Our training workshop teaches robot programming, and at the moment six trainees queue for one machine. I'd like a small desktop robot arm with five axes and a gripper, one for every bench. We'd build them ourselves, about 50 a year, for our own courses and a few partner schools. Trainees will take them apart, so any motor has to come out with ordinary hand tools. Bought parts and material should stay under 40 euros an arm, or we can't have one per bench.

It should pick up anything from a playing card to a 20 mm block, up to 10 g, and reach at least 210 mm from the shoulder pivot to the middle of the grip. I want it to lift and hold that load anywhere it can reach. The base should swing at least 160 degrees. A normal exercise is to take a part close beside the base and set it down on the other side. That should take no more than 10 seconds, or the class gets bored.

The benches are worn and not quite flat, and we can't screw or clamp anything to them. So it has to stand free without rocking or tipping, with its footprint inside a 190 mm circle. Keep the whole arm under 250 g, because a set of them gets carried between rooms. It will run from the controllers we already have, which give 5 V at up to 5 A and end in sockets at 2.54 mm pitch. Use is indoors, up to about 30 °C in summer, a few hours a day.

## Design

The hard case is the arm stretched level with 10 g in the grip. Everything beyond the shoulder then hangs on one joint, and the same moment tries to tip a base that may not be clamped. Cost and the 250 g limit point to 9 g hobby servos: 0.18 N m at stall, and I count on half of that for running.

I set the upper arm at 90 mm and the forearm at 60 mm. From the wrist to the middle notch of the fingers is another 87 mm, so the reach is 237 mm. My estimated masses and levers at full stretch are 57 g at 22 mm, 25 g at 105, 34 g at 160, 21 g at 200 and the 10 g load at 237. Together they ask 0.156 N m of the shoulder, whose travel ends 10 degrees above level, about 1% below that load. The same masses ask about 0.064 N m of the elbow and 0.022 of the wrist, which the small servos can carry.

I could keep the elbow motor at the base and drive the joint through rods. Its 9.3 g at 90 mm costs only 0.008 N m, 5% of the shoulder's load, and rods would add links and pivots with play. The motors of shoulder, elbow and wrist pitch therefore ride on the links that they move.

**A shoulder that can lift the rest**

A 0.18 N m servo would have to run near stall here. The cheap 24 mm geared stepper can hold for long periods, but I estimate only 0.034 N m of pull-in torque at its shaft. Direct drive is short by a factor of 4.6, and one 19:7 gear pair gives only 2.7. Two such pairs give 7.37:1. The motor rides on the arm, so the joint sees 6.37:1 in turns. With an efficiency of 0.78 the torque is 0.034 × (7.37 × 0.78 − 1) = 0.16 N m. The unloaded speed is 90 / 6.37 = 14 degrees a second.

Both pairs share one centre distance, 10.55 mm, so input and output both lie on the shoulder axis. They fit inside the 20 mm square tongue that rises from the turntable. The stepper's pin carries the first pinion. A counter gear turns on a 2 × 18 mm dowel below it. The output gear is locked to the upper arm's far cheek by a square key. The arm turns on two 11 mm journals, one on the motor's adapter and one on the output gear's hub, so the motor's own bush doesn't carry the arm.

The output tooth force is (0.156 + 0.033) N m / 7.6 mm = 25 N. On a face of 8.3 mm and module 0.8, with a form factor of 0.24, that is about 16 MPa at the pinion's root. Plastic creeps under that if it stays on, so the arm is parked upright. The stepper has no position sensor. A 2 mm rod through the far cheek into the gear cover sets its zero, and comes out before it moves.

**Links, wrist and grip**

The links are hollow 20 mm square beams with 1 mm walls. At a window I count only 10 mm of the top and bottom walls, 19 mm apart: 156 N mm / (10 × 1 × 19) = 0.8 MPa. Strength is no issue, so the walls can be thin. Each link has a fork for its own motor and a tongue for the next servo's horn. At elbow and wrist, a hollow threaded cap opposite the servo forms the second bearing, and the horn screw is driven through it.

The roll servo could stand in line ahead of the pitch joint, but its case would push the gripper at least 17 mm further out. I drop the roll axis 20 mm instead, so the case lies under the fork.

One servo drives both fingers through equal gears of 13 teeth pitch, which keeps the part central. At the running torque the force at the middle notch is 0.09 / (2 × 0.042) = 1.1 N a finger, against a weight of 0.1 N. The fingers may be commanded 3 degrees past shut, to take up gear play and pinch a card.

**Making 50 of them**

There are 20 different plastic shapes, and moulds for 50 arms a year would swamp the 40 euros. Cut sheet would be cheap, but can't give threads, journals and hollow beams without many more fasteners. I print them in PLA filament. Only the stepper's pin and adapter are PETG, because I expect the motor's can to reach about 55 °C, too close to where PLA softens.

Printing shapes the parts. Links lie flat, so that the layers run along them, and their hollows and bores have roofs at 45 degrees. Pressed fits bear on small crush ribs, since a press over whole faces would split layered walls. Coarse round threads of 3 mm pitch hold the rings at base and wrist.

**Standing free**

Three feet don't rock on a worn bench, but even out at the 190 mm limit they give only 0.12 N m between two feet, less than the 0.156 of full stretch. Ballast would take about 70 g and break the mass limit. Four feet at the limit would just hold, at 0.16 N m, but would rock. A limit in the controller would cost reach, and trainees write the programs.

So there are five feet. Three are fixed, with their tips on a circle of 170 mm: the two beside the drum's window and the one opposite, which would be in the gripper's way if it were longer. The other two reach just inside the 190 mm circle and sit 1.2 mm higher, and each has a 3 × 8 mm screw with a flat end, which is turned down until it touches the bench. It takes up a bump of 1.2 mm or a hollow of 1.8 mm, and has to be set again on each bench. The nearest tipping edge is 72 mm from the axis. With the load, 0.242 kg × 9.81 × 0.072 m = 0.17 N m. That is only 9% above the arm's 0.156, on estimated masses, so weighing has to confirm it even at rest. If it falls short, the drum needs ballast, for which about 18 g are left. A sudden stop can lift a foot: the elbow servo can brake with 0.18 − 0.064 = 0.12 N m beyond its load and the wrist pitch servo with 0.18 − 0.022 = 0.16, and only 0.015 is spare. The controller therefore has to ramp the servos' speeds, and I haven't worked out those ramps yet; before release the base must also pass a test with a sudden stop at full stretch. Parts close to the drum have to lie between the feet or just beyond them. The arm can still strike a foot, as it can the bench, and programs have to keep it off both.

The turntable is a disc of 70.6 mm that runs on the drum's rim under a screwed ring, so tilting loads stay off the servo's spline.

**Leads, assembly and service**

All leads run outside the links with slack at each joint, tied along the arm, and end in 2.54 mm pins. Loops on the bench feed the base and shoulder motion.

Assembly starts with feet, levelling screws and base servo. The shoulder gears go into the tongue from the far side, and their cover is pressed in. The turntable goes onto its horn and the ring over it. Next come upper arm, adapter, key and stepper, then forearm and head. At elbow and wrist the cap goes in first and hangs the link on its axis. With the upper arm upright, unscrewing the base ring lets the whole arm pull off, and the wrist ring frees the gripper head once the gripper's servo, which stands in the ring's way, is out.

**Against the brief**

- Reach of 210 mm: met, 237 mm, over the feet and between them.
- Lifting 10 g anywhere: to be tested. Stretched level, the shoulder has 0.16 N m against 0.156, and only at under 2 degrees a second. If the gears' efficiency is below 0.76, it holds there but doesn't lift, and the gears need a higher ratio.
- Standing without rocking: met by three fixed feet and two screws set to the bench, unless a bump of more than 0.8 mm lies under the drum, or of more than 1.2 mm under a screw, or a hollow of more than 1.8 mm there. Standing without tipping: not shown yet. At rest it is 0.17 N m against 0.156, to be confirmed by weighing; the servos' ramps are to be worked out, and the base to be tested with a sudden stop.
- Footprint of 190 mm: met, just under 190 over the five feet; the loops of the leads lie outside it.
- Mass under 250 g: about 232 g by estimate, to be weighed.
- Base swing of 160 degrees: met, 180.
- Parts up to 20 mm: to be tested. A 20 mm block fits, since each finger opens to 41 degrees, but the fingers then lean about 10 degrees or more off its faces and hold it by its edges. Pinching a card is to be tested too.
- Ten seconds: to be tested. Two shoulder strokes of 13 degrees at 9 degrees a second take 3 s, and I allow 4.5 s for the other moves.
- Supply: met, 5 × 0.7 + 2 × 0.2 = 3.9 A at 5 V, on 2.54 mm pins.
- Use at 30 °C: to be tested, on the stepper's can temperature and, over a few hours a day, on the heat of the gripper's servo and the wear of the shoulder's gears.
- Motors out with hand tools: met, with screwdriver, 5 mm hexagon key and side cutters; cut ties are replaced.
- Under 40 euros: not costed; bought parts and filament have to be priced before release. Hobby motors, printed threads and plain printed journals serve it.

Two weak spots remain. The turntable's 0.4 mm of end play over 68 mm lets the grip move by about 1.4 mm at full reach. And there is no brake, so a stretched arm may sink when the power goes, and the test with a sudden stop has to show that the base stays down as it does.

design.py (build123d, millimetres) builds the pieces and their assembly, and ends with product, the parts list, where each made piece names the folder of its shop programs. Its other words: bodies: what moves as one, the first standing still; joins: how the copies of a body hold; joints: a tree, each at 0 in the pose drawn; flexible: thin and springy; couples: gears, screws, belts and cables; cables: drawn only; order: each copy with the way it comes from, and how far; show: about six seconds of the product at work; in_place: wound, tied or threaded where it sits; yearly: how many are made in a year; spec: the ratings, loads, sizes and flows of such a product; lead: screwed in along its way; drives: what moves each axis; tools: tool points with their payload. Part 1 of 2:

FILE: design.py
"""A printed desktop arm with five axes and a gripper, on five micro servos and a geared stepper."""
import functools
import math

from build123d import *


# ---- Axes
SHOULDER_Z = 58
UPPER_ARM_L = 90
FOREARM_L = 60
ROLL_DROP = 20  # offset head: the roll axis lies below the pitch axis
FOREARM_DIP = 32
HEAD_RISE = 4.5
ROLL_ANGLE = 50
FINGER_ANGLE = 21

# ---- Fits of printed pieces
LAYER = 0.2
RUN = 0.3  # running clearance of a journal, on its diameter
DISC_PLAY, END_PLAY = 0.25, 0.4  # of a disc in its cap, a side and along the axis; these faces get a smear of silicone grease
SIDE_PLAY = 0.5  # beside a piece that a horn holds along its axis
PUSH, SLIP = 0.15, 0.2  # a side in pockets, and in all in slots
PRESS = 0.1  # interference, in all, of what carries a joint's torque or the robot's weight
CRUSH_RIB_R = 0.8
FINE_RIB_R = 0.4  # crush ribs of the shoulder's key, pin and gear cover
ROOF_SAG = 0.4  # room for the bridge over a hole that is printed lying
LEAD_IN, EDGE_BREAK = 0.5, 0.3
THREAD_DEPTH = 1  # round printed threads
THREAD_PLAY, THREAD_LEAD_IN = 0.25, 1.8

# ---- Micro servo, SG90 size: z is the output, z = 0 the ears' underside, the lead leaves at +x
SERVO_L, SERVO_W, SERVO_CORNER_R = 22.8, 12.2, 0.6
SERVO_UP, SERVO_DOWN = 6.8, 15.9
SERVO_MID = -5.3  # middle of the case from the output
SERVO_EARS, SERVO_EAR_T, SERVO_EAR_PITCH, SERVO_EAR_HOLE = 32.3, 2.5, 27.8, 2.2
SERVO_COLLAR_D, SERVO_COLLAR_TOP = 11.6, 10.8
SERVO_BUMP_D, SERVO_BUMP_X = 5.6, -6.6  # cover of the gear pin
SERVO_SEAMS, SEAM_W = (-11.5, -0.6), 0.2
SERVO_SCREW_PITCH, SERVO_SCREW_D, SERVO_SCREW_HEAD = (20, 9.2), 1, (2.3, 0.8)
SERVO_LEAD_Z, SERVO_LEAD_SLOT = -12, (3, 4.2, 1.7)
SERVO_GEAR_D, SERVO_GEAR_T, UNIT_PLAY, UNIT_ROOM = 9.4, 2.7, 0.05, 0.2
SPLINE_D, SPLINE_ROOT_D, SPLINE_TEETH, SPLINE_TOP = 4.8, 4.3, 21, 14
SPLINE_TAP_DEPTH = 4.8
HORN_HUB_D, HORN_LOW, HORN_TOP, HORN_T = 7.2, 11.3, 15, 1.4
HORN_REACH, HORN_ROOT_W, HORN_TIP_W = 14, 5.4, 3.8  # single arm
HORN_HOLES, HORN_HOLE_D = (6, 8, 10, 12), 1
HORN_POCKET, HORN_LEAD_IN = 2.5, 1  # depth in a link
HORN_RIB_X, HORN_RIB_ANGLES = 11, (60, 180, 300)  # crush ribs beside the arm and round the hub
HORN_WEB = 1  # what the horn screw clamps to the horn
HORN_FLOAT = 0.3  # over a horn that only turns a disc, which its cap holds
HORN_SCREW_D, HORN_SCREW_HEAD = 2, (4, 1.6)
HORN_SCREW_L, SHORT_HORN_SCREW_L = 6, 5  # through web and horn, and through the horn alone
DRIVER_HOLE = 5  # way for the horn screw and its driver
EAR_SCREW_D, EAR_SCREW_L, EAR_SCREW_HEAD = 2, 8, 4.6
PILOT_D, PILOT_DEPTH = 1.6, 7
EAR_HOLES = [(SERVO_MID + side * SERVO_EAR_PITCH / 2, 0) for side in (-1, 1)]

# ---- Geared stepper, 24BYJ48: z is the shaft, z = 0 the ears' face, the can's centre lies at -y
CAN_D, CAN_H, CAN_OFFSET = 24, 19, 6.5
CAN_EAR_PITCH, CAN_EAR_W, CAN_EAR_T, CAN_EAR_HOLE = 31, 8, 0.8, 3.2
CAN_RIM = (1.3, 0.3)  # width and height of the rolled edge
CAN_SEAM_Z, CAN_CRIMP = -17.2, (3, 1, 1.6)  # the groove behind that edge, and the notches that hold the front plate
CAN_BOSS_D, CAN_BOSS_H = 8, 1.5
CAN_GEAR_D, CAN_GEAR_T = 8.8, 2.9
SHAFT_D, SHAFT_L, SHAFT_FLATS, SHAFT_FLATS_L, SHAFT_INSIDE = 5, 10, 3, 6, 5
COVER_W, COVER_OUT, COVER_L, COVER_SKIRT_W, COVER_SKIRT_OUT = 12.5, 17.5, 14.5, 14.5, 13
CAN_SCREW_D, CAN_SCREW_L, CAN_PILOT_D = 2.9, 9.5, 2.3
CAN_EAR_HOLES = [(side * CAN_EAR_PITCH / 2, -CAN_OFFSET) for side in (-1, 1)]

# ---- Base
CUP_R, CUP_Z = 38, 0.8
CUP_WALL, CUP_FLOOR = 2, 1.6
CUP_SHOULDER_Z = 24  # where the cap seats
CUP_NECK_BORE_R, CUP_TOP_Z = 32.5, 34
CUP_THREAD_R, CAP_PITCH = 36, 3  # mean radius
CUP_WINDOW_ANGLE, CUP_WINDOW_W, CUP_WINDOW_Z = 0, 24, (6, 21)  # for the base servo's lead and plug
PEDESTAL_L, PEDESTAL_Y, LEAD_NOTCH_Y = 34, (-8.25, 3.5), -2.5  # the servo's seat, open at one side for servo and lead
ANCHOR, ANCHOR_X, ANCHOR_EYE = (10, 3, 6), 21, (4, 3.2)  # a bridge to which the lead is tied
BASE_CAP_R, BASE_CAP_TOP_Z, BASE_CAP_OPENING_R = 39, 41, 32
BASE_CAP_EDGES = (0.6, 1.2, 2)  # chamfers at the mouth and at the lip, and the blend from the lip's into the wall
TABLE_R, TABLE_T, TABLE_HUB_R, SPOKE_W, SPOKE_EDGE_R = 35.3, 4, 17.5, 17, 1.2
TABLE_HORN_IN = 2.4  # how far the horn enters the turntable
FOOT_ANGLES = (-36, 36, 180)
FOOT_ROOT_R, FOOT_L, FOOT_TILT = 36.5, 48, 2.5
LEVEL_FOOT_ANGLES = (108, 252)
LEVEL_FOOT_L, LEVEL_FOOT_TILT, LEVEL_FOOT_LIFT = 58, 2.1, 1.2  # two longer feet stand clear of the bench, on levelling screws
LEVEL_SCREW_D, LEVEL_SCREW_L, LEVEL_SCREW_HEAD, LEVEL_SCREW_R, LEVEL_PILOT_D = 3, 8, (5.3, 2.1), 90, 2.4
FOOT_ROOT, FOOT_TIP, FOOT_EDGE_R = (15.5, 8.5), (13, 4.2), 1  # width, height
TENON_W, TENON_H, TENON_L = 9.8, 6, 12
TENON_RIB_W, TENON_RIB_PITCH = 0.9, 2.6  # two crush ribs on its top
PRONG_T, PRONG_GAP, BARB, BARB_L = 1.6, 1.4, 0.6, 2
SOCKET_W, SOCKET_TOP_Z = 19, 12.5

# ---- Links: x runs from the link's own pivot, y along the pivot, the motor sits at -y
BEAM, EDGE_R, EDGE_CHAMFER = 20, 3, 1.6
TONGUE_END, TONGUE_CHAMFER = 10, 5.5
FORK_NEAR, FORK_FAR = 20, 18  # the cheeks' outer faces
GAP_NEAR, GAP_FAR = 11.5, BEAM / 2 + SIDE_PLAY  # their inner faces; the near one clears the horn's hub
FORK_END, FORK_CHAMFER = 12, 4.5
CROTCH_X, CROTCH_GUSSET = 24.5, (2, 4.5)  # along x, along y
TAPER_FROM, TAPER_TO, TAPER_BLENDS = 23, 35, (3, 6)
LINK_WALL, LINK_ROOF = 1, 4.5  # the beam is hollow, with its roof's corners at 45 degrees
TONGUE_SOLID, HORN_WALL = 7, 3.5  # behind the pivot, and under the horn's arm
WINDOW_FIRST, WINDOW_PITCH, WINDOW_L, WINDOW_SIDE_W, WINDOW_TOP_W = 42, 15, 4.5, 9.2, 3.4
JOURNAL_D, JOURNAL_L = 9, 5
PIVOT_THREAD_R, PIVOT_PITCH = 5.4, 2.5  # mean radius
PIVOT_HEAD_D, PIVOT_HEAD_H = 15, 2
PIVOT_SOCKET, PIVOT_SOCKET_L = 5.2, 5  # for a 5 mm hexagon key, ISO 2936
PIVOT_FLUTES, PIVOT_FLUTE_R = 10, 1.2
ZERO_HOLE_D, ZERO_HOLE_X, ZERO_HOLE_Z, ZERO_HOLE_DEPTH = 2.2, -7.7, 5.4, 2.4  # a 2 mm rod through far cheek and gear cover sets the shoulder's zero

# ---- Stepper adapter and pin
ADAPTER_T, ADAPTER_W, ADAPTER_H, ADAPTER_MID = 5, 41, 34, 6
ADAPTER_TOP_W, ADAPTER_SIDE_H = 19.5, 5
ADAPTER_PLUG_H = 4  # enters the servo seat
ADAPTER_BOSS_D, ADAPTER_BOSS_H = 6.5, 4.4  # behind the motor's screws
PIN_D, PIN_HEAD_END = 9, 11.5  # the pin's head, which takes the motor's shaft
SLEEVE_BORE = 8  # passes the pin's neck and pinion

# ---- Shoulder gearing: two like spur stages inside the turntable's tongue; z runs along the pivot from the tongue's middle, and y down to the countershaft
# Teeth, journals and countershaft get silicone grease.
TRAIN_MODULE, TRAIN_BACKLASH, TRAIN_CLEARANCE, TRAIN_ROOT_R = 0.8, 0.2, 0.15, 0.4
PINION_TEETH, PINION_SHIFT, PINION_TIP_D = 7, 0.5, 7.5
WHEEL_TEETH, WHEEL_SHIFT, WHEEL_TIP_D = 19, -0.1, 16.7
TRAIN_CENTRES = 10.55  # drawn close, since the load parts the gears by their journals' play
STAGE = WHEEL_TEETH / PINION_TEETH
ROOM_R, ROOM_FLOOR, ROOM_CHAMFER = WHEEL_TIP_D / 2 + RUN, 15.2, 5.2  # the tongue's hollow, whose roof rises at 45 degrees
WELL_R = 8.6  # in the hollow's floor, for the counter gear's wheel
ROOM_WALL, GEAR_COVER_T = 3, 3.6  # at its near and its far end
ROOM_FROM, ROOM_TO = ROOM_WALL - BEAM / 2, BEAM / 2 - GEAR_COVER_T
GEAR_COVER_SEAM, GEAR_COVER_FOOT = BEAM / 2 - EDGE_CHAMFER, ROOM_FLOOR + 1.4  # the cover's seam runs along the tongue's far edges
GEAR_COVER_RIB_Y, GEAR_COVER_RIB_PITCH = 5, 5  # two crush ribs on each side of its plug, about halfway up the hollow's walls
WHEEL_FACE = 3.8  # of the first stage; the second takes the rest of the room
WHEEL_TO = ROOM_FROM + END_PLAY / 2 + WHEEL_FACE
OUTPUT_FROM = WHEEL_TO + SIDE_PLAY + RUN
COUNTERSHAFT_D, COUNTERSHAFT_L = 2, 18  # dowel pin, ISO 2338
COUNTERSHAFT_BORE_R = (COUNTERSHAFT_D + SLIP) / 2  # it is pushed in, and lies shut in between two blind seats
HUB_D = 11  # the shoulder's two journals, on the adapter and on the output gear
SPIGOT_D, SPIGOT_L = 3.6, 2.6  # the pin's end, which runs in the output gear
KEY_SQUARE, KEY_END, KEY_END_L, KEY_CORNER_R = 9, 6, 4.2, 1  # in the far cheek and in the output gear
KEY_RIB_IN, KEY_END_RIB_L = 1.4, 2  # two crush ribs on each flat, set in from its corners; in the gear they bear only near the socket's floor
KEY_PRESS = 0.02  # over the ribs, in all; the sockets print a little small, which adds to it
KEY_SCREW_D, KEY_SCREW_L, KEY_SCREW_HEAD, KEY_SCREW_SUNK, KEY_PILOT_D = 2.2, 16, (4.2, 1.8), 3, 1.7

# ---- Wrist, along the roll axis from the pitch axis
HEAD_H, HEAD_EDGE_R = 18, 2
HEAD_CROTCH, HEAD_FRONT = 21, 24
HEAD_FAR_CHAMFER, HEAD_GUSSET = (7, 12), (3, 4.5)  # along x, along y
HEAD_STEP_X = 15  # the near cheek's inner edges are round up to here
FLANGE_X, FLANGE_R = 22, 23.1
NECK_THREAD_R, NECK_END = 21.9, 30.8
NECK_BORE_R, NECK_BAR = 19.9, 15.3  # the neck is a ring, with a bar across it for the roll servo
WRIST_CAP_R, WRIST_CAP_END, WRIST_CAP_OPENING_R = 23.8, 37, 19.9
WRIST_CAP_EDGES = (0.2, 0.5, 0.8)
ROTOR_R, ROTOR_T = 21.2, 3.6
ROTOR_BORE_R, ROTOR_BAR_Y = 18.4, 5.3  # the disc is a ring, with a bar across it for horn and palm
ROTOR_FACE = 35.7
OPENING_CORNER_R = 1.5

# ---- Gripper
PALM_R, PALM_FRONT, PALM_CORNER_R, PALM_EDGE_R = 19.6, 53.8, 8, 1
PALM_SEAT_Y = -8
FINGER_X, DRIVE_Z = 45, -4
FINGER_T = 4
FINGER_POCKET = FINGER_T - HORN_WEB
FINGER_Y = PALM_SEAT_Y - SERVO_EAR_T + HORN_TOP - FINGER_POCKET
PALM_BACK_Y, STUB_COLLAR_Y, STUB_END_Y = FINGER_Y - SIDE_PLAY, FINGER_Y - END_PLAY / 2, FINGER_Y + FINGER_T + END_PLAY / 2
GEAR_MODULE, GEAR_TEETH, GEAR_PRESSURE, GEAR_BACKLASH = 1.17, 13, 20, 0.2
GEAR_R = GEAR_MODULE * GEAR_TEETH / 2
IDLE_Z = DRIVE_Z + 2 * GEAR_R
FINGER_L, FINGER_ROOT_OUT, FINGER_TIP_OUT = 58, 8.6, (55.5, -2.7)
FINGER_HEEL, FINGER_NOSE_Y = (20.6, -5.9), -5.5
FINGER_NOTCHES = [((23, -2.5), (28.6, -1.7), (37, -6.9)), ((42, -3.3), (46.5, -7.1), (49.2, -7.5)), ((52, -5.3), (54.7, -GEAR_R), (FINGER_L - 0.4, -GEAR_R))]  # crown, end, land's end
FINGER_HOLE_D, FINGER_HOLE_X = 3, 16.6
FINGER_SLIDE = 5  # the way that the horn slides under its roof
GRIP_OVERTRAVEL = 3  # degrees past shut, which take up the play of teeth and stub and let the tips pinch
GRIP_X = 42  # the middle notch, from the fingers' pivots
STUB_D, STUB_COLLAR_D, FINGER_CAP_D, FINGER_CAP_T = 6, 9, 10, 1.6

# ---- Harness
WIRE_D = 1.1
PLUG_PITCH, PLUG_L, PLUG_PIN, PLUG_PIN_L = 2.54, 14, 0.64, 6
PLUG_GRIP = 0.03
PLUG_WIRE_HOLE, PLUG_WINDOW = (1.7, 1.7, 3), (1.5, 0.8, 3)
STEPPER_PLUG_SIZE = (13.2, 4.8, 12.8)  # five-way 2510 housing
TIE_W, TIE_T, TIE_HEAD = 2.5, 1, (5, 4.7, 3.6)
ARM_BUNDLE, SHOULDER_BUNDLE, PLUG_BUNDLE = 6, 9, 15

BOTTOM = (Align.CENTER, Align.CENTER, Align.MIN)
TOP = (Align.CENTER, Align.CENTER, Align.MAX)

# ---- Where the motors sit in their pieces
FORK_SERVO = Location(Plane((0, -FORK_NEAR - SERVO_EAR_T, 0), (-1, 0, 0), (0, 1, 0)))
FORK_STEPPER = Location(Plane((0, -FORK_NEAR - ADAPTER_T, 0), (0, 0, -1), (0, 1, 0)))
FORK_PIVOT = Location(Plane((0, FORK_FAR, 0), (1, 0, 0), (0, -1, 0)))
BASE_SERVO_Z = CUP_TOP_Z + TABLE_HORN_IN - HORN_TOP
BASE_SERVO = Pos(0, 0, BASE_SERVO_Z) * Rot(0, 0, CUP_WINDOW_ANGLE)
ROLL_SERVO = Location(Plane((FLANGE_X - SERVO_EAR_T, 0, ROLL_DROP), (0, -1, 0), (1, 0, 0)))
FORK_GEARS = Location(Plane((0, 0, 0), (0, 0, -1), (0, 1, 0)))
ZERO_HOLE = Location(Plane((ZERO_HOLE_X, BEAM / 2 - ZERO_HOLE_DEPTH, ZERO_HOLE_Z), (1, 0, 0), (0, 1, 0)))
ROLL_HORN = Location(Plane((FLANGE_X - SERVO_EAR_T, 0, 0), (0, 0, 1), (1, 0, 0)))
GRIP_SERVO = Location(Plane((FINGER_X, PALM_SEAT_Y - SERVO_EAR_T, DRIVE_Z), (0, 0, -1), (0, 1, 0)))
FOOT_PLACES = [Rot(0, 0, a) * Pos(FOOT_ROOT_R, 0, FOOT_L * math.sin(math.radians(FOOT_TILT))) * Rot(0, FOOT_TILT, 0) for a in FOOT_ANGLES]
LEVEL_FOOT_PLACES = [Rot(0, 0, a) * Pos(FOOT_ROOT_R, 0, LEVEL_FOOT_L * math.sin(math.radians(LEVEL_FOOT_TILT)) + LEVEL_FOOT_LIFT) * Rot(0, LEVEL_FOOT_TILT, 0) for a in LEVEL_FOOT_ANGLES]
LEVEL_SCREWS = [Rot(0, 0, a) * Pos(LEVEL_SCREW_R, 0, LEVEL_SCREW_L) for a in LEVEL_FOOT_ANGLES]
SHOULDER = Pos(0, 0, SHOULDER_Z) * Rot(0, -90, 0)


# ---- Features that several pieces share
@functools.cache
def round_thread(mean_r, pitch, start, turns, inside=False):
    """A right-hand round thread along z, from start pitches on: an off-centre circle whose centre goes round once a pitch."""
    with BuildPart() as thread:
        for k in range(8 * start, 8 * (start + turns) + 1):
            with BuildSketch(Plane.XY.offset(k * pitch / 8)):
                with PolarLocations(THREAD_DEPTH / 2, 1, 45 * k, rotate=False):
                    Circle(mean_r + THREAD_PLAY / 2 * (1 if inside else -1))
        loft()
    return thread.part


@functools.cache
def threaded_stud(mean_r, pitch, length):
    """An outside thread from z = 0 to length, with a lead-in at its top."""
    crest = mean_r + THREAD_DEPTH
    with BuildPart() as stud:
        with BuildSketch(Plane.XZ):
            Polygon((0, 0), (crest, 0), (crest, length - THREAD_LEAD_IN), (crest - THREAD_LEAD_IN, length), (0, length), align=None)
        revolve(axis=Axis.Z)
        add(round_thread(mean_r, pitch, -1, math.ceil(length / pitch) + 2), mode=Mode.INTERSECT)
    return stud.part


def beam_section(width, height):
    """Rounded edges, which leave the faces that may lie on the bed at 45 degrees"""
    with BuildSketch() as section:
        Rectangle(width, height)
        chamfer(section.vertices(), EDGE_CHAMFER)
        fillet([v for v in section.vertices() if abs(v.X) > width / 2 - 0.01], EDGE_R)
    return section.sketch


def teardrop(radius, up, roof_only=False):
    """The section of a hole that is printed lying: toward the angle up, its roof rises at 45 degrees to a short bridge, and needs no support."""
    side, top = radius / math.sqrt(2), radius + ROOF_SAG
    with BuildSketch() as section:
        with Locations(Rot(0, 0, up)):
            Polygon((0, 0), (side, -side), (top, top - 2 * side), (top, 2 * side - top), (side, side), align=None)
            if not roof_only:
                Circle(radius)
    return section.sketch


def angle_of(up, place):
    """The angle at which a piece's printing direction lies in the plane of place."""
    plane = Plane(place)
    return math.degrees(math.atan2(plane.y_dir.dot(Vector(up)), plane.x_dir.dot(Vector(up))))


def horn_outline(grow=0.0):
    with BuildSketch() as outline:
        tip = HORN_REACH - HORN_TIP_W / 2
        Circle(HORN_HUB_D / 2 + grow)
        Polygon((0, -HORN_ROOT_W / 2 - grow), (tip, -HORN_TIP_W / 2 - grow), (tip, HORN_TIP_W / 2 + grow), (0, HORN_ROOT_W / 2 + grow), align=None)
        with Locations((tip, 0)):
            Circle(HORN_TIP_W / 2 + grow)
    return outline.sketch


@functools.cache
def horn_pocket(depth, floor=0.0):
    """Cut in the horn's coordinates: the horn is pressed straight in between five crush ribs, which leave it no play."""
    tip = HORN_REACH - HORN_TIP_W / 2
    flank = (HORN_ROOT_W + (HORN_TIP_W - HORN_ROOT_W) * HORN_RIB_X / tip) / 2
    rib = CRUSH_RIB_R - PRESS / 2
    outline, throat, mouth = horn_outline(PUSH), horn_outline(-PRESS), horn_outline(HORN_LEAD_IN - PRESS)
    with BuildPart() as pocket:
        with BuildSketch(Plane.XY.offset(HORN_TOP - depth)):
            add(outline)
            with Locations(*[(HORN_RIB_X, side * (flank + rib)) for side in (-1, 1)], *[Vector(HORN_HUB_D / 2 + rib, 0).rotate(Axis.Z, a) for a in HORN_RIB_ANGLES]):
                Circle(CRUSH_RIB_R, mode=Mode.SUBTRACT)
        extrude(amount=depth + floor)
        for z, section in ((0, mouth), (HORN_LEAD_IN, throat)):
            with BuildSketch(Plane.XY.offset(HORN_TOP - depth + z)):
                add(section)
        loft(ruled=True)
    return pocket.part


def horn_socket(depth):
    """Cut in the horn's coordinates, for a disc that is pressed over the horn and its screw and pulls off again."""
    pocket = horn_pocket(depth, HORN_FLOAT)
    with BuildPart() as socket:
        add(pocket)
        with Locations((0, 0, HORN_TOP)):
            Cylinder(DRIVER_HOLE / 2, HORN_SCREW_HEAD[1] + HORN_FLOAT, align=BOTTOM)
    return socket.part


@functools.cache
def servo_seat(through, up=None):
    """Cut in the servo's coordinates, for a servo that enters output first: case pocket, collar window and two pilot holes.
    If it is printed lying, its roof, toward the angle up, is cambered, so that the marks of its support stay clear of the case"""
    length, width = SERVO_L + 2 * PUSH, SERVO_W + 2 * PUSH
    with BuildPart() as seat:
        with BuildSketch(Plane.XY.offset(SERVO_EAR_T)):
            with Locations((SERVO_MID, 0)):
                Rectangle(length, width)
            if up is not None:
                eaves, span = (length / 2, width) if round(up) % 180 == 0 else (width / 2, length)
                with Locations(Pos(SERVO_MID, 0) * Rot(0, 0, up)):
                    Polygon((0, -span / 2), (eaves + LAYER, -span / 2), (eaves + LAYER + ROOF_SAG, 0), (eaves + LAYER, span / 2), (0, span / 2), align=None)
        extrude(amount=SERVO_UP - SERVO_EAR_T + PUSH)
        with BuildSketch(Plane.XY.offset(SERVO_EAR_T)):
            with Locations((SERVO_MID, 0)):
                Rectangle(length + 2 * RUN, width + 2 * RUN)
        extrude(amount=RUN, taper=45)
        with BuildSketch(Plane.XY.offset(SERVO_UP)):
            Circle(SERVO_COLLAR_D / 2 + RUN)
            with Locations((SERVO_BUMP_X, 0)):
                Circle(SERVO_BUMP_D / 2 + RUN)
        extrude(amount=through + SERVO_EAR_T - SERVO_UP)
        with Locations(*[(x, y, SERVO_EAR_T) for x, y in EAR_HOLES]):
            Cylinder(PILOT_D / 2, PILOT_DEPTH, align=BOTTOM)
    return seat.part


@functools.cache
def tongue_cuts(up):
    """What is cut from every tongue round its pivot at the origin: the end corners, and the journal's bore at +y. up: its printing direction."""
    face, radius = FORK_PIVOT * Pos(0, 0, FORK_FAR - BEAM / 2), (JOURNAL_D + RUN) / 2
    bore, mouth = (teardrop(r, angle_of(up, face)) for r in (radius, radius + LEAD_IN))
    with BuildPart() as cuts:
        with BuildSketch(Plane.XZ):
            with Locations(*[(TONGUE_END, side * BEAM / 2) for side in (-1, 1)]):
                RegularPolygon(TONGUE_CHAMFER, 4)
        extrude(amount=BEAM, both=True)
        with BuildSketch(Plane(face)):
            add(bore)
        extrude(amount=JOURNAL_L + SIDE_PLAY)
        with BuildSketch(Plane(face)):
            add(mouth)
        extrude(amount=LEAD_IN + LAYER, taper=45)
    return cuts.part


@functools.cache
def fork_cuts(height, up):
    """What is cut from every fork: the end corners, the motor's seat at -y and the pivot cap's thread at +y. up: its printing direction."""
    with BuildPart() as corners:
        with BuildSketch(Plane.XZ):
            with Locations(*[(-FORK_END, side * height / 2) for side in (-1, 1)]):
                RegularPolygon(FORK_CHAMFER - (BEAM - height) / 2, 4)
        extrude(amount=BEAM + FORK_NEAR, both=True)
    bore = round_thread(PIVOT_THREAD_R, PIVOT_PITCH, -1, math.ceil((FORK_FAR - GAP_FAR) / PIVOT_PITCH) + 2, inside=True)
    roof = teardrop(PIVOT_THREAD_R + THREAD_DEPTH / 2 + THREAD_PLAY, angle_of(up, FORK_PIVOT), roof_only=True)
    with BuildPart() as thread:
        add(bore)
        Cone(PIVOT_THREAD_R + THREAD_DEPTH, PIVOT_THREAD_R - THREAD_DEPTH, 2 * THREAD_DEPTH, align=BOTTOM)
        with BuildSketch(Plane.XY.offset(-1)):
            add(roof)
        extrude(amount=FORK_FAR - GAP_FAR + 2)
    return [corners.part, FORK_SERVO * servo_seat(FORK_NEAR - GAP_NEAR, angle_of(up, FORK_SERVO)), FORK_PIVOT * thread.part]


def ring_openings(radius, bar_from, bar_to):
    """The two openings of a ring that has a bar across it, from one y to another."""
    with BuildSketch() as openings:
        Circle(radius)
        with Locations((0, (bar_from + bar_to) / 2)):
            Rectangle(3 * radius, bar_to - bar_from, mode=Mode.SUBTRACT)
        fillet(openings.vertices(), OPENING_CORNER_R)
    return openings.sketch


def gear_tooth(module, teeth, root, tip, backlash, shift=0.0):
    """One involute tooth along +x, between the radii root and tip."""
    alpha, pitch_d = math.radians(GEAR_PRESSURE), module * teeth
    base = pitch_d / 2 * math.cos(alpha)
    half = (module * (math.pi / 2 + 2 * shift * math.tan(alpha)) - backlash / 2) / pitch_d + math.tan(alpha) - alpha
    flank = []
    for k in range(6):
        r = base + (tip - base) * k / 5
        roll = math.acos(base / r)
        angle = half - math.tan(roll) + roll
        flank.append((r * math.cos(angle), r * math.sin(angle)))
    foot = ((root - 0.5) * math.cos(half), (root - 0.5) * math.sin(half))
    with BuildSketch() as tooth:
        with BuildLine():
            Line(foot, flank[0])
            Spline(*flank)
            Line(flank[-1], (flank[-1][0], -flank[-1][1]))
            Spline(*[(x, -y) for x, y in flank])
            Polyline((flank[0][0], -flank[0][1]), (foot[0], -foot[1]), foot)
        make_face()
    return tooth.sketch


def finger_outline(teeth):
    """A finger that lies shut along +x and grips toward -y, with teeth at these pitches from -y."""
    tooth = gear_tooth(GEAR_MODULE, GEAR_TEETH, GEAR_R - 1.25 * GEAR_MODULE, GEAR_R + GEAR_MODULE, GEAR_BACKLASH)
    with BuildSketch() as outline:
        with BuildLine():
            Polyline(FINGER_TIP_OUT, (0, FINGER_ROOT_OUT), (0, FINGER_HEEL[1]), FINGER_HEEL)
            start = FINGER_HEEL
            for crown, end, land in FINGER_NOTCHES:
                ThreePointArc(start, crown, end)
                Line(end, land)
                start = land
            ThreePointArc(start, (FINGER_L, FINGER_NOSE_Y), FINGER_TIP_OUT)
        make_face()
        Circle(GEAR_R - 1.25 * GEAR_MODULE)
        for pitches in teeth:
            add(tooth, rotation=-90 - pitches * 360 / GEAR_TEETH)
    return outline.sketch


def train_gear(teeth, shift, tip_d, mate_tip_d):
    """A gear of the shoulder, with a tooth along +y."""
    root = TRAIN_CENTRES - mate_tip_d / 2 - TRAIN_CLEARANCE
    tooth = gear_tooth(TRAIN_MODULE, teeth, root, tip_d / 2, TRAIN_BACKLASH, shift)
    with BuildSketch() as gear:
        Circle(root)
        with PolarLocations(0, teeth, 90):
            add(tooth)
        fillet([v for v in gear.vertices() if abs(math.hypot(v.X, v.Y) - root) < 0.01], TRAIN_ROOT_R)
    return gear.sketch


def wheel_outline():
    return train_gear(WHEEL_TEETH, WHEEL_SHIFT, WHEEL_TIP_D, PINION_TIP_D)


def pinion(start, end):
    """The teeth are chamfered at the end, where they slide into mesh."""
    outline, reach = train_gear(PINION_TEETH, PINION_SHIFT, PINION_TIP_D, WHEEL_TIP_D), PINION_TIP_D / 2 + LEAD_IN
    with BuildPart() as gear:
        with BuildSketch(Plane.XY.offset(start)):
            add(outline)
        extrude(amount=end - start)
        with BuildSketch(Plane.XZ):
            Polygon((reach - 2 * LEAD_IN, end), (reach, end - 2 * LEAD_IN), (reach, end), align=None)
        revolve(axis=Axis.Z, mode=Mode.SUBTRACT)
    return gear.part


def gear_room(grow=0.0):
    """The section of the tongue's hollow."""
    with BuildSketch() as room:
        with Locations((0, ROOM_FLOOR)):
            Rectangle(2 * ROOM_R, ROOM_FLOOR + ROOM_R + LAYER, align=(Align.CENTER, Align.MAX))
        chamfer(room.vertices().group_by(Axis.Y)[0], ROOM_CHAMFER)
        if grow:
            offset(amount=grow, kind=Kind.INTERSECTION)
    return room.sketch


def square_socket(side, depth, lead_in):
    """Cut from z = 0 along z, for a square of the shoulder key, which is pressed in on its ribs. It stands on a corner, so that it prints lying as well."""
    with BuildPart() as socket:
        with BuildSketch():
            RectangleRounded(side, side, KEY_CORNER_R, rotation=45)
        extrude(amount=depth)
        for z, grow in ((0, lead_in), (lead_in, 0)):
            with BuildSketch(Plane.XY.offset(z)):
                RectangleRounded(side + 2 * grow, side + 2 * grow, KEY_CORNER_R + grow, rotation=45)
        loft(ruled=True)
    return socket.part


def fluted_head():
    with BuildSketch() as head:
        Circle(PIVOT_HEAD_D / 2)
        with PolarLocations((PIVOT_HEAD_D + PIVOT_FLUTE_R) / 2, PIVOT_FLUTES):
            Circle(PIVOT_FLUTE_R, mode=Mode.SUBTRACT)
    return head.sketch


# ---- Printed pieces
def make_base_cup():
    inner, floor = CUP_R - CUP_WALL, CUP_Z + CUP_FLOOR
    seat_h = BASE_SERVO_Z - floor
    neck = threaded_stud(CUP_THREAD_R, CAP_PITCH, CUP_TOP_Z - CUP_SHOULDER_Z)
    with BuildPart() as cup:
        with Locations((0, 0, CUP_Z)):
            Cylinder(CUP_R, CUP_SHOULDER_Z - CUP_Z, align=BOTTOM)
        chamfer(cup.edges().sort_by(Axis.Z)[0], 0.4)
        with Locations((0, 0, CUP_SHOULDER_Z)):
            add(neck)
            Cone(CUP_THREAD_R + THREAD_DEPTH / 2, CUP_THREAD_R - THREAD_DEPTH, 1.5 * THREAD_DEPTH, align=BOTTOM)  # the thread's run-out
        with BuildSketch(Plane.XZ):  # the wall thickens under the neck, on whose top the turntable runs
            Polygon((0, floor), (inner, floor), (inner, CUP_SHOULDER_Z - 5), (CUP_NECK_BORE_R, CUP_SHOULDER_Z - 1), (CUP_NECK_BORE_R, CUP_TOP_Z), (0, CUP_TOP_Z), align=None)
        revolve(axis=Axis.Z, mode=Mode.SUBTRACT)
        with BuildSketch(Plane.XY.offset(floor)):  # blocks for the feet
            with PolarLocations(FOOT_ROOT_R - TENON_L / 2, len(FOOT_ANGLES + LEVEL_FOOT_ANGLES), FOOT_ANGLES[0]):
                Rectangle(TENON_L - 1, SOCKET_W)
        extrude(amount=SOCKET_TOP_Z - floor)
        with Locations(*FOOT_PLACES, *LEVEL_FOOT_PLACES):
            Box(2 * (TENON_L + BARB_L), TENON_W + SLIP, TENON_H + SLIP, align=BOTTOM, mode=Mode.SUBTRACT)
        with BuildSketch(Plane(BASE_SERVO)):  # the servo's pedestal: two posts and a front wall
            with Locations((SERVO_MID, sum(PEDESTAL_Y) / 2)):
                RectangleRounded(PEDESTAL_L, PEDESTAL_Y[1] - PEDESTAL_Y[0], 1.5)
            with Locations((SERVO_MID, 0)):
                Rectangle(SERVO_L + 2 * PUSH, SERVO_W + 2 * PUSH, mode=Mode.SUBTRACT)
        extrude(amount=-seat_h)
        with BuildSketch(Plane(BASE_SERVO * Plane.YZ.location)):  # notch for the lead, with a roof at 45 degrees
            eaves, reach = SERVO_LEAD_Z + WIRE_D, PEDESTAL_Y[1] + 1
            Polygon((LEAD_NOTCH_Y, -seat_h), (reach, -seat_h), (reach, eaves + reach - LEAD_NOTCH_Y), (LEAD_NOTCH_Y, eaves), align=None)
        extrude(amount=PEDESTAL_L / 2, mode=Mode.SUBTRACT)
        with Locations(BASE_SERVO):
            with Locations((SERVO_MID, PEDESTAL_Y[0], 0)):  # the wall goes on up beside the case
                Box(PEDESTAL_L - 3, -PEDESTAL_Y[0] - SERVO_W / 2 - PUSH, SERVO_UP, align=(Align.CENTER, Align.MIN, Align.MIN))
            with Locations(*EAR_HOLES):
                Hole(PILOT_D / 2, PILOT_DEPTH - LEAD_IN)
            with Locations((ANCHOR_X, 0, -seat_h)):
                Box(*ANCHOR, align=BOTTOM)
                Box(ANCHOR_EYE[0], ANCHOR[1], ANCHOR_EYE[1], align=BOTTOM, mode=Mode.SUBTRACT)
        with BuildSketch(Plane.YZ.rotated((0, 0, CUP_WINDOW_ANGLE)).offset(CUP_NECK_BORE_R - 4)) as window:
            with Locations((0, sum(CUP_WINDOW_Z) / 2)):
                Rectangle(CUP_WINDOW_W, CUP_WINDOW_Z[1] - CUP_WINDOW_Z[0])
            chamfer(window.vertices().group_by(Axis.Y)[-1], CUP_WINDOW_W / 3)
        extrude(amount=12, mode=Mode.SUBTRACT)
    return cup.part


def screw_cap(outer_r, length, opening_r, bore_r, bore_from, lip_from, thread_r, mouth_edge, top_edge, blend):
    """A ring that seats on z = 0, with a thread, a plain bore that guides a disc, and a lip that keeps the disc in. The lip's round edge meets the bed at 45 degrees"""
    turns = math.ceil(bore_from / CAP_PITCH) + 2
    thread = round_thread(thread_r, CAP_PITCH, -1, turns, inside=True).split(Plane.XY.offset(bore_from - LAYER), Keep.BOTTOM)
    relief, crest = thread_r + 0.8, thread_r - 0.6  # lead-in and run-out, and the bore before it is threaded
    with BuildPart() as cap:
        with BuildSketch(Plane.XZ) as section:
            Polygon((relief, 0), (outer_r - mouth_edge, 0), (outer_r, mouth_edge), (outer_r, length - top_edge), (outer_r - top_edge, length), (opening_r + EDGE_BREAK, length),
                    (opening_r, length - EDGE_BREAK), (opening_r, lip_from), (bore_r, lip_from), (bore_r, bore_from), (relief, bore_from), (relief, bore_from - 0.4),
                    (crest, bore_from - 0.4 - relief + crest), (crest, relief - crest), align=None)
            fillet(section.vertices().group_by(Axis.X)[-1].sort_by(Axis.Y)[-1], blend)
        revolve(axis=Axis.Z)
        add(thread, mode=Mode.SUBTRACT)
    return cap.part


def make_base_cap():
    neck = CUP_TOP_Z - CUP_SHOULDER_Z
    return screw_cap(BASE_CAP_R, BASE_CAP_TOP_Z - CUP_SHOULDER_Z, BASE_CAP_OPENING_R, TABLE_R + DISC_PLAY, neck + LAYER, neck + TABLE_T + END_PLAY, CUP_THREAD_R, *BASE_CAP_EDGES)


def make_wrist_cap():
    neck = NECK_END - HEAD_FRONT
    return screw_cap(WRIST_CAP_R, WRIST_CAP_END - HEAD_FRONT, WRIST_CAP_OPENING_R, ROTOR_R + DISC_PLAY, neck + LAYER, neck + ROTOR_T + END_PLAY, NECK_THREAD_R, *WRIST_CAP_EDGES)


def make_foot(place=FOOT_PLACES[0], length=FOOT_L):
    with BuildPart() as foot:
        for x, (width, height) in ((0, FOOT_ROOT), (length, FOOT_TIP)):
            with BuildSketch(Plane.YZ.offset(x)):
                Rectangle(width, height, align=(Align.CENTER, Align.MIN))
        loft()
        fillet([e for e in foot.edges() if e.center().Z > 1 and e.center().X > 1], FOOT_EDGE_R)
        with Locations(place.inverse()):  # the root lies against the drum
            Cylinder(CUP_R, CUP_SHOULDER_Z, align=BOTTOM, mode=Mode.SUBTRACT)
        with BuildSketch():  # tenon: a stiff tongue between two barbed prongs that catch behind the socket
            root, edge, catch = CUP_R - FOOT_ROOT_R + 1, TENON_W / 2, -TENON_L
            tip = catch - BARB_L
            Polygon((root, -edge), (root, edge), (catch, edge), (catch, edge + BARB), (catch - 0.5, edge + BARB), (tip, edge - 0.3),
                    (tip, 0.3 - edge), (catch - 0.5, -edge - BARB), (catch, -edge - BARB), (catch, -edge), align=None)
            with Locations(*[(tip, side * (edge - PRONG_T - PRONG_GAP / 2)) for side in (-1, 1)]):
                SlotOverall(-2 * tip, PRONG_GAP, mode=Mode.SUBTRACT)
        extrude(amount=TENON_H)
        chamfer(foot.edges().group_by(Axis.X)[0].group_by(Axis.Z)[-1], LEAD_IN)
        for side in (-1, 1):  # the ribs wedge the tenon between the socket's floor and roof, so that the foot can't tip
            with BuildSketch(Plane.XZ.offset(side * TENON_RIB_PITCH / 2)):
                crest = TENON_H + SLIP + PRESS / 2
                Polygon((catch, TENON_H), (root, TENON_H), (root, crest), (catch + BARB_L, crest), align=None)
            extrude(amount=TENON_RIB_W / 2, both=True)
    return foot.part


def make_levelling_foot():
    # a longer foot, with an upright pilot hole for its screw
    place = LEVEL_FOOT_PLACES[0]
    blank = make_foot(place, LEVEL_FOOT_L)
    with BuildPart() as foot:
        add(blank)
        with Locations(place.inverse() * Rot(0, 0, LEVEL_FOOT_ANGLES[0]) * Pos(LEVEL_SCREW_R, 0, 0)):
            Cylinder(LEVEL_PILOT_D / 2, CUP_SHOULDER_Z, align=BOTTOM, mode=Mode.SUBTRACT)
    return foot.part


def make_turntable():
    """A spoked disc that runs on the cup's neck, with the base horn's pocket below and the shoulder's tongue above, which houses the shoulder's gears."""
    height = SHOULDER_Z - CUP_TOP_Z
    pivot = Pos(0, 0, height) * Rot(0, -90, 0)
    section, cuts, seat = beam_section(BEAM, BEAM), tongue_cuts((1, 0, 0)), horn_socket(TABLE_HORN_IN)
    gears, room = Plane(pivot * FORK_GEARS), gear_room()
    bore, mouth = (teardrop((HUB_D + RUN) / 2 + grow, -90) for grow in (0, EDGE_BREAK))
    with BuildPart() as table:
        with BuildSketch():
            Circle(TABLE_R)
            Circle(BASE_CAP_OPENING_R + 0.2, mode=Mode.SUBTRACT)
            Circle(TABLE_HUB_R)
            Rectangle(2 * TABLE_R, SPOKE_W)
            Rectangle(SPOKE_W, 2 * TABLE_R)
            Circle(TABLE_R, mode=Mode.INTERSECT)
        extrude(amount=TABLE_T)
        fillet([e for e in table.edges().group_by(Axis.Z)[-1] if math.hypot(e.center().X, e.center().Y) < BASE_CAP_OPENING_R - 1], SPOKE_EDGE_R)
        chamfer([e for e in table.edges().filter_by(GeomType.CIRCLE) if abs(e.radius - TABLE_R) < 0.01], EDGE_BREAK)
        with BuildSketch(Plane.XY.offset(TABLE_T)):
            add(section, rotation=90)
        extrude(amount=height - TABLE_T + TONGUE_END)
        add(pivot * cuts, mode=Mode.SUBTRACT)
        with Locations((0, 0, BASE_SERVO_Z - CUP_TOP_Z)):
            add(seat, mode=Mode.SUBTRACT)
        with BuildSketch(gears.offset(ROOM_FROM)):  # the gears go in from the far side
            add(room)
        extrude(amount=BEAM, mode=Mode.SUBTRACT)
        with Locations(gears.location * Pos(0, GEAR_COVER_FOOT + LAYER, GEAR_COVER_SEAM)):
            Box(2 * BEAM, 2 * BEAM, BEAM, align=(Align.CENTER, Align.MAX, Align.MIN), mode=Mode.SUBTRACT)
        with Locations(gears.location * Pos(0, TRAIN_CENTRES, ROOM_FROM)):  # a well for the counter gear's wheel
            Cylinder(WELL_R, WHEEL_FACE + END_PLAY, align=BOTTOM, mode=Mode.SUBTRACT)
        with Locations(gears.location * Pos(0, TRAIN_CENTRES - SLIP / 2, ROOM_FROM)):  # the teeth press the countershaft onto its seat's floor, so the seat's play lies above it
            Cylinder(COUNTERSHAFT_BORE_R, (COUNTERSHAFT_L + SLIP) / 2 + ROOM_FROM, align=TOP, mode=Mode.SUBTRACT)
            Cone(COUNTERSHAFT_BORE_R, COUNTERSHAFT_BORE_R + EDGE_BREAK, EDGE_BREAK, align=TOP, mode=Mode.SUBTRACT)
        with BuildSketch(gears.offset(-BEAM / 2)):  # the adapter's journal runs here
            add(bore)
        extrude(amount=ROOM_WALL, mode=Mode.SUBTRACT)
        with BuildSketch(gears.offset(-BEAM / 2)):
            add(mouth)
        extrude(amount=EDGE_BREAK + LAYER, taper=45, mode=Mode.SUBTRACT)
    return table.part


def link_room(length, up):
    """The hollow of a link, from behind the crotch to the tongue, less two ribs at each window, which carry the roof beside its slot, and a wall under the horn."""
    inner = BEAM / 2 - LINK_WALL
    start, neck, end = CROTCH_X + LINK_WALL, TAPER_TO - LINK_WALL / 2, length - TONGUE_SOLID
    share = (neck - start) / (TAPER_TO - TAPER_FROM)
    with BuildPart() as room:
        for x, near, far in ((start, inner + share * (FORK_NEAR - BEAM / 2), inner + share * (FORK_FAR - BEAM / 2)), (neck, inner, inner), (end, inner, inner)):
            with BuildSketch(Plane.YZ.offset(x)) as section:
                with Locations(((far - near) / 2, 0)):
                    Rectangle(near + far, 2 * inner)
                chamfer([v for v in section.vertices() if v.Y * up > 0], LINK_ROOF)
                chamfer([v for v in section.vertices() if v.Y * up < 0], EDGE_CHAMFER)
        loft(ruled=True)
        with Locations((length - HORN_REACH - HORN_LEAD_IN - LINK_WALL, -BEAM / 2, 0)):
            Box(HORN_REACH, HORN_WALL, BEAM, align=(Align.MIN, Align.MIN, Align.CENTER), mode=Mode.SUBTRACT)
        for x in window_places(length):
            with BuildSketch(Plane.YZ.offset(x)):
                foot, slot = -2 * LINK_WALL, WINDOW_TOP_W / 2
                for side in (-1, 1):
                    corners = [(BEAM / 2, foot), (BEAM / 2, BEAM / 2), (slot, BEAM / 2), (slot, foot + BEAM / 2 - slot)]
                    Polygon(*[(y * side, z * up) for y, z in corners[::side * up]], align=None)
            extrude(amount=WINDOW_L / 2 + LINK_WALL, both=True, mode=Mode.SUBTRACT)
    return room.part


def window_places(length):
    return range(WINDOW_FIRST, length - HORN_REACH, WINDOW_PITCH)


def link(length, up, far_hole=None):
    """A fork that carries the link's own motor, a hollow beam with windows, and a tongue for the next horn. It lies flat on the bed, with z = up * BEAM / 2 on top.
    far_hole is cut from the far cheek in place of the pivot cap's thread."""
    half, end, upward = BEAM / 2, length + TONGUE_END, (0, 0, up)
    room, pocket, tongue = link_room(length, up), horn_pocket(HORN_POCKET), tongue_cuts(upward)
    corners, seat, thread = fork_cuts(BEAM, upward)
    cheek = beam_section(FORK_NEAR - GAP_NEAR, BEAM)
    way_in, funnel = (teardrop(DRIVER_HOLE / 2 + grow, angle_of(upward, FORK_SERVO)) for grow in (0, 2 * LEAD_IN))
    with BuildPart() as arm:
        with BuildSketch() as plan:
            Polygon((-FORK_END, -FORK_NEAR), (TAPER_FROM, -FORK_NEAR), (TAPER_TO, -half), (end, -half), (end, half), (TAPER_TO, half), (TAPER_FROM, FORK_FAR), (-FORK_END, FORK_FAR), align=None)
            for x, radius in zip((TAPER_FROM, TAPER_TO), TAPER_BLENDS):
                fillet([v for v in plan.vertices() if abs(v.X - x) < 0.01], radius)
        extrude(amount=half, both=True)
        # rounded edges, which leave the bed at 45 degrees
        chamfer([e for e in arm.edges() if abs(e.center().Z) > half - 0.01 and -FORK_END + 1 < e.center().X < end - 1], EDGE_CHAMFER)
        fillet([e for e in arm.edges() if abs(abs(e.center().Z) - half + EDGE_CHAMFER) < 0.01 and -FORK_END + 1 < e.center().X < end - 1], EDGE_R)
        with BuildSketch():  # the gap between the cheeks, with a lead-in at its mouth
            Polygon((-FORK_END, -GAP_NEAR - LEAD_IN), (2 * LEAD_IN - FORK_END, -GAP_NEAR), (CROTCH_X, -GAP_NEAR), (CROTCH_X, GAP_FAR - CROTCH_GUSSET[1]),
                    (CROTCH_X - CROTCH_GUSSET[0], GAP_FAR), (2 * LEAD_IN - FORK_END, GAP_FAR), (-FORK_END, GAP_FAR + LEAD_IN), align=None)
        extrude(amount=half, both=True, mode=Mode.SUBTRACT)
        with BuildSketch(Plane.YZ.offset(-FORK_END)):  # the near cheek's inner edges are round as well
            with Locations((-GAP_NEAR, 0)):
                Rectangle(2 * EDGE_R, BEAM)
            with Locations((-(FORK_NEAR + GAP_NEAR) / 2, 0)):
                add(cheek, mode=Mode.SUBTRACT)
        extrude(amount=FORK_END + CROTCH_X - CROTCH_GUSSET[0], mode=Mode.SUBTRACT)
        add(room, mode=Mode.SUBTRACT)
        with Locations(*[(x, 0, 0) for x in window_places(length)]):
            Box(WINDOW_L, WINDOW_TOP_W, BEAM, mode=Mode.SUBTRACT)
            with Locations((0, 0, -up * WINDOW_SIDE_W / 4)):  # one half of a side window is open, and the other shows the rib
                Box(WINDOW_L, BEAM, WINDOW_SIDE_W / 2, mode=Mode.SUBTRACT)
            with GridLocations(0, BEAM, 1, 2):
                Box(WINDOW_L, 2 * LINK_WALL, WINDOW_SIDE_W, mode=Mode.SUBTRACT)
        horn = Pos(length, 0, 0) * FORK_SERVO
        with BuildSketch(Plane(horn).offset(HORN_TOP + HORN_WEB)):
            add(way_in)
        extrude(amount=BEAM, mode=Mode.SUBTRACT)
        with Locations(horn):
            Cylinder(SERVO_EAR_HOLE / 2 + PUSH, HORN_TOP + HORN_WEB, align=BOTTOM, mode=Mode.SUBTRACT)
        with BuildSketch(Plane(horn).offset(FORK_NEAR + SERVO_EAR_T + half - JOURNAL_L - SIDE_PLAY)):  # a funnel for the horn screw
            add(funnel)
        extrude(amount=-2 * LEAD_IN - LAYER, taper=45, mode=Mode.SUBTRACT)
        for cut in [horn * pocket, Pos(length, 0, 0) * tongue, corners, seat, far_hole or thread]:
            add(cut, mode=Mode.SUBTRACT)
    return arm.part


def make_upper_arm():
    blank = link(UPPER_ARM_L, 1, FORK_PIVOT * square_socket(KEY_SQUARE, FORK_FAR - GAP_FAR, LEAD_IN))
    with BuildPart() as arm:
        add(blank)
        with Locations(ZERO_HOLE):
            Cylinder(ZERO_HOLE_D / 2, FORK_FAR, align=BOTTOM, mode=Mode.SUBTRACT)
    return arm.part


def make_forearm():
    return link(FOREARM_L, -1)

def make_pivot_cap():
    # screws into the far cheek; its plain end is the journal on which the tongue turns, and the horn screw goes in through its bore
    cheek = FORK_FAR - GAP_FAR
    head, stud = fluted_head(), threaded_stud(PIVOT_THREAD_R, PIVOT_PITCH, cheek)
    with BuildPart() as cap:
        extrude(head, amount=-PIVOT_HEAD_H)
        add(stud)
        Cylinder(JOURNAL_D / 2, cheek + SIDE_PLAY + JOURNAL_L, align=BOTTOM)
        chamfer(cap.edges().sort_by(Axis.Z)[-1], LEAD_IN)
        Hole(DRIVER_HOLE / 2)
        with BuildSketch(Plane.XY.offset(-PIVOT_HEAD_H)):
            RegularPolygon(PIVOT_SOCKET / 2, 6, major_radius=False)
        extrude(amount=PIVOT_SOCKET_L, mode=Mode.SUBTRACT)
        with Locations((0, 0, -PIVOT_HEAD_H)):
            Cone(DRIVER_HOLE / 2 + 2 * LEAD_IN, DRIVER_HOLE / 2, 2 * LEAD_IN, align=BOTTOM, mode=Mode.SUBTRACT)
    return cap.part


def make_stepper_adapter():
    """In the stepper's coordinates; it takes the place of a servo, in the servo's seat and on its two screw holes, and ends in the shoulder's near journal."""
    middle = ADAPTER_T + FORK_NEAR
    with BuildPart() as adapter:
        with BuildSketch():
            with Locations((0, -ADAPTER_MID)):
                quarter = [(ADAPTER_W / 2, ADAPTER_SIDE_H / 2), (ADAPTER_TOP_W / 2, ADAPTER_H / 2)]
                half = quarter + [(-x, y) for x, y in reversed(quarter)]
                Polygon(*half, *[(-x, -y) for x, y in half], align=None)
        extrude(amount=ADAPTER_T)
        with Locations((0, SERVO_MID, ADAPTER_T)):
            Box(SERVO_W, SERVO_L, ADAPTER_PLUG_H, align=BOTTOM)
        chamfer(adapter.edges().group_by(Axis.Z)[-1], EDGE_BREAK)
        with BuildSketch(Plane.XY.offset(ADAPTER_T)):  # a collar like a servo's passes the cheek, and its end takes the side thrust
            Circle(SERVO_COLLAR_D / 2)
            with Locations((0, SERVO_BUMP_X)):
                Circle(SERVO_BUMP_D / 2)
        extrude(amount=FORK_NEAR - BEAM / 2 - END_PLAY / 2)
        Cylinder(HUB_D / 2, middle + ROOM_FROM - END_PLAY / 2, align=BOTTOM)
        chamfer(adapter.edges().sort_by(Axis.Z)[-1], LEAD_IN)
        with Locations(*[(x, y, ADAPTER_T) for x, y in CAN_EAR_HOLES]):
            Cylinder(ADAPTER_BOSS_D / 2, ADAPTER_BOSS_H, align=BOTTOM)
        with BuildSketch(Plane.XZ):  # the bore is clear of the pin
            wide, narrow, step = PIN_D / 2 + SLIP, SLEEVE_BORE / 2, PIN_HEAD_END + END_PLAY
            Polygon((0, 0), (wide + RUN, 0), (wide, RUN), (wide, step), (narrow, step + wide - narrow), (narrow, middle), (0, middle), align=None)
        revolve(axis=Axis.Z, mode=Mode.SUBTRACT)
        with Locations(Rot(180, 0, 0)):
            with Locations(*[(0, -x) for x, _ in EAR_HOLES]):
                CounterBoreHole(SERVO_EAR_HOLE / 2, EAR_SCREW_HEAD / 2 + 0.2, ADAPTER_T - SERVO_EAR_T)
        with Locations((0, EAR_HOLES[1][0], 0)):  # the lower counterbore opens to the edge
            Box(EAR_SCREW_HEAD + 0.4, EAR_SCREW_HEAD, ADAPTER_T - SERVO_EAR_T, align=(Align.CENTER, Align.MIN, Align.MIN), mode=Mode.SUBTRACT)
        with Locations(*CAN_EAR_HOLES):
            Hole(CAN_PILOT_D / 2)
    return adapter.part


def make_stepper_pin():
    """In the stepper's coordinates: a slot that is pressed onto the shaft's flats on crush ribs, a neck, the first pinion, and a spigot that runs in the output gear."""
    start, middle = CAN_BOSS_H + RUN, ADAPTER_T + FORK_NEAR
    neck, end = middle + ROOM_FROM - SIDE_PLAY, middle + OUTPUT_FROM - END_PLAY
    teeth = pinion(neck, end)
    with BuildPart() as pin:
        with Locations((0, 0, start)):
            Cylinder(PIN_D / 2, PIN_HEAD_END - start, align=BOTTOM)
            chamfer(pin.edges().filter_by(GeomType.CIRCLE), 0.4)
            Cylinder(PINION_TIP_D / 2, neck - start, align=BOTTOM)
        add(teeth)
        with Locations((0, 0, end)):
            Cylinder(SPIGOT_D / 2, SPIGOT_L, align=BOTTOM)
        chamfer(pin.edges().sort_by(Axis.Z)[-1], LEAD_IN)
        with BuildSketch():  # the flats carry the torque, and only a rib on each presses, so that the head doesn't burst
            Circle((SHAFT_D + SLIP) / 2)
            Rectangle(PIN_D, SHAFT_FLATS + SLIP, mode=Mode.INTERSECT)
            with GridLocations(0, SHAFT_FLATS - PRESS + 2 * FINE_RIB_R, 1, 2):
                Circle(FINE_RIB_R, mode=Mode.SUBTRACT)
        extrude(amount=SHAFT_L + RUN, mode=Mode.SUBTRACT)
        Cylinder((SHAFT_D + SLIP) / 2, SHAFT_L - SHAFT_FLATS_L, align=BOTTOM, mode=Mode.SUBTRACT)
        with Locations((0, 0, SHAFT_L - SHAFT_FLATS_L)):
            Cone((SHAFT_D + SLIP) / 2, (SHAFT_FLATS - SLIP) / 2, 1.2, align=BOTTOM, mode=Mode.SUBTRACT)
    return pin.part


def make_counter_gear():
    # the first stage's wheel and the second's pinion in one, which turns on the countershaft
    start, end = WHEEL_TO - WHEEL_FACE, ROOM_TO - END_PLAY / 2
    wheel, teeth = wheel_outline(), pinion(WHEEL_TO, end)
    with BuildPart() as gear:
        with BuildSketch(Plane.XY.offset(start)):
            add(wheel)
        extrude(amount=WHEEL_FACE)
        add(teeth)
        Hole(COUNTERSHAFT_BORE_R)
        chamfer([e for e in gear.edges().filter_by(GeomType.CIRCLE) if abs(e.radius - COUNTERSHAFT_BORE_R) < 0.01], EDGE_BREAK)
    return gear.part


def make_output_gear():
    # keyed to the upper arm; its hub is the shoulder's far journal, and its bore carries the stepper pin's end
    wheel, socket = wheel_outline(), square_socket(KEY_END, KEY_END_L, EDGE_BREAK)
    with BuildPart() as gear:
        with BuildSketch(Plane.XY.offset(OUTPUT_FROM)):
            add(wheel)
        extrude(amount=ROOM_TO - RUN - OUTPUT_FROM)
        Cylinder(HUB_D / 2, BEAM / 2, align=BOTTOM)
        chamfer(gear.edges().sort_by(Axis.Z)[-1], EDGE_BREAK)
        with BuildSketch(Plane.XZ):
            wide, narrow, floor = (SPIGOT_D + RUN) / 2, KEY_PILOT_D / 2, OUTPUT_FROM + SPIGOT_L
            Polygon((0, OUTPUT_FROM), (wide + EDGE_BREAK, OUTPUT_FROM), (wide, OUTPUT_FROM + EDGE_BREAK), (wide, floor), (narrow, floor + wide - narrow), (narrow, BEAM / 2), (0, BEAM / 2), align=None)
        revolve(axis=Axis.Z, mode=Mode.SUBTRACT)
        with Locations(Pos(0, 0, BEAM / 2) * Rot(180, 0, 0)):
            add(socket, mode=Mode.SUBTRACT)
    return gear.part


def make_gear_cover():
    # the tongue's far face: pressed into the hollow and kept there by the fork, it carries the output gear and the countershaft's far end
    room = gear_room(-SLIP / 2)
    with BuildPart() as cover:
        with BuildSketch(Plane.XY.offset(GEAR_COVER_SEAM)) as face:
            with Locations((0, GEAR_COVER_FOOT)):
                Rectangle(BEAM, GEAR_COVER_FOOT + TONGUE_END, align=(Align.CENTER, Align.MAX))
            chamfer(face.vertices().group_by(Axis.Y)[0], TONGUE_CHAMFER)
        extrude(amount=EDGE_CHAMFER)
        with BuildSketch(Plane.XZ):  # the tongue's edges, which leave the bed at 45 degrees
            with Locations(*[(side * BEAM / 2, BEAM / 2) for side in (-1, 1)]):
                RegularPolygon(EDGE_CHAMFER - LEAD_IN, 4)
        extrude(amount=BEAM, both=True, mode=Mode.SUBTRACT)
        with BuildSketch(Plane.XY.offset(ROOM_TO)):  # the plug stands on the hollow's floor, and stays clear of its walls and of the bridge in its roof
            with Locations((0, 0), (0, SLIP / 2)):
                add(room)
            with Locations((0, ROOF_SAG - ROOM_R - LAYER)):
                Rectangle(BEAM, BEAM, align=(Align.CENTER, Align.MAX), mode=Mode.SUBTRACT)
        extrude(amount=GEAR_COVER_SEAM - ROOM_TO)
        Hole((HUB_D + RUN) / 2)
        chamfer(cover.edges().group_by(Axis.Z)[0], LEAD_IN)
        with BuildSketch(Plane.XY.offset(ROOM_TO + LEAD_IN)):  # only the ribs press, where the side walls give, so that the tongue doesn't split between its layers
            with Locations((0, GEAR_COVER_RIB_Y)):
                with GridLocations(2 * (ROOM_R - FINE_RIB_R) + PRESS, GEAR_COVER_RIB_PITCH, 2, 2):
                    Circle(FINE_RIB_R)
        extrude(amount=GEAR_COVER_SEAM - ROOM_TO - LEAD_IN)
        with Locations(Pos(0, TRAIN_CENTRES, ROOM_TO) * Rot(180, 0, 0)):
            CounterSinkHole(COUNTERSHAFT_BORE_R, COUNTERSHAFT_BORE_R + EDGE_BREAK, (COUNTERSHAFT_L + SLIP) / 2 - ROOM_TO, counter_sink_angle=90)
        with Locations(FORK_GEARS.inverse() * ZERO_HOLE):
            Cylinder(ZERO_HOLE_D / 2, FORK_FAR, align=BOTTOM, mode=Mode.SUBTRACT)
    return cover.part


def make_shoulder_key():
    # stands where the other joints have their pivot cap: its squares lock the output gear to the far cheek, and a screw holds it to the gear
    head, cheek = fluted_head(), FORK_FAR - GAP_FAR
    with BuildPart() as key:
        extrude(head, amount=-PIVOT_HEAD_H)
        for side, length, rib_l in ((KEY_SQUARE, cheek, cheek - LEAD_IN), (KEY_END, FORK_FAR - BEAM / 2 + KEY_END_L, KEY_END_RIB_L)):
            with BuildSketch():
                RectangleRounded(side - SLIP, side - SLIP, KEY_CORNER_R, rotation=45)
            extrude(amount=length)
            chamfer(key.edges().group_by(Axis.Z)[-1], LEAD_IN)
            with BuildSketch(Plane.XY.offset(length - LEAD_IN)):  # only the ribs press, so that the cheek and the gear's thin hub don't split
                with PolarLocations((side + KEY_PRESS) / 2 - FINE_RIB_R, 4, 45):
                    with GridLocations(0, side - 2 * KEY_RIB_IN, 1, 2):
                        Circle(FINE_RIB_R)
            extrude(amount=-rib_l)
        with Locations(Pos(0, 0, -PIVOT_HEAD_H) * Rot(180, 0, 0)):
            CounterBoreHole(KEY_SCREW_D / 2 + PUSH, KEY_SCREW_HEAD[0] / 2 + RUN, KEY_SCREW_SUNK)
    return key.part
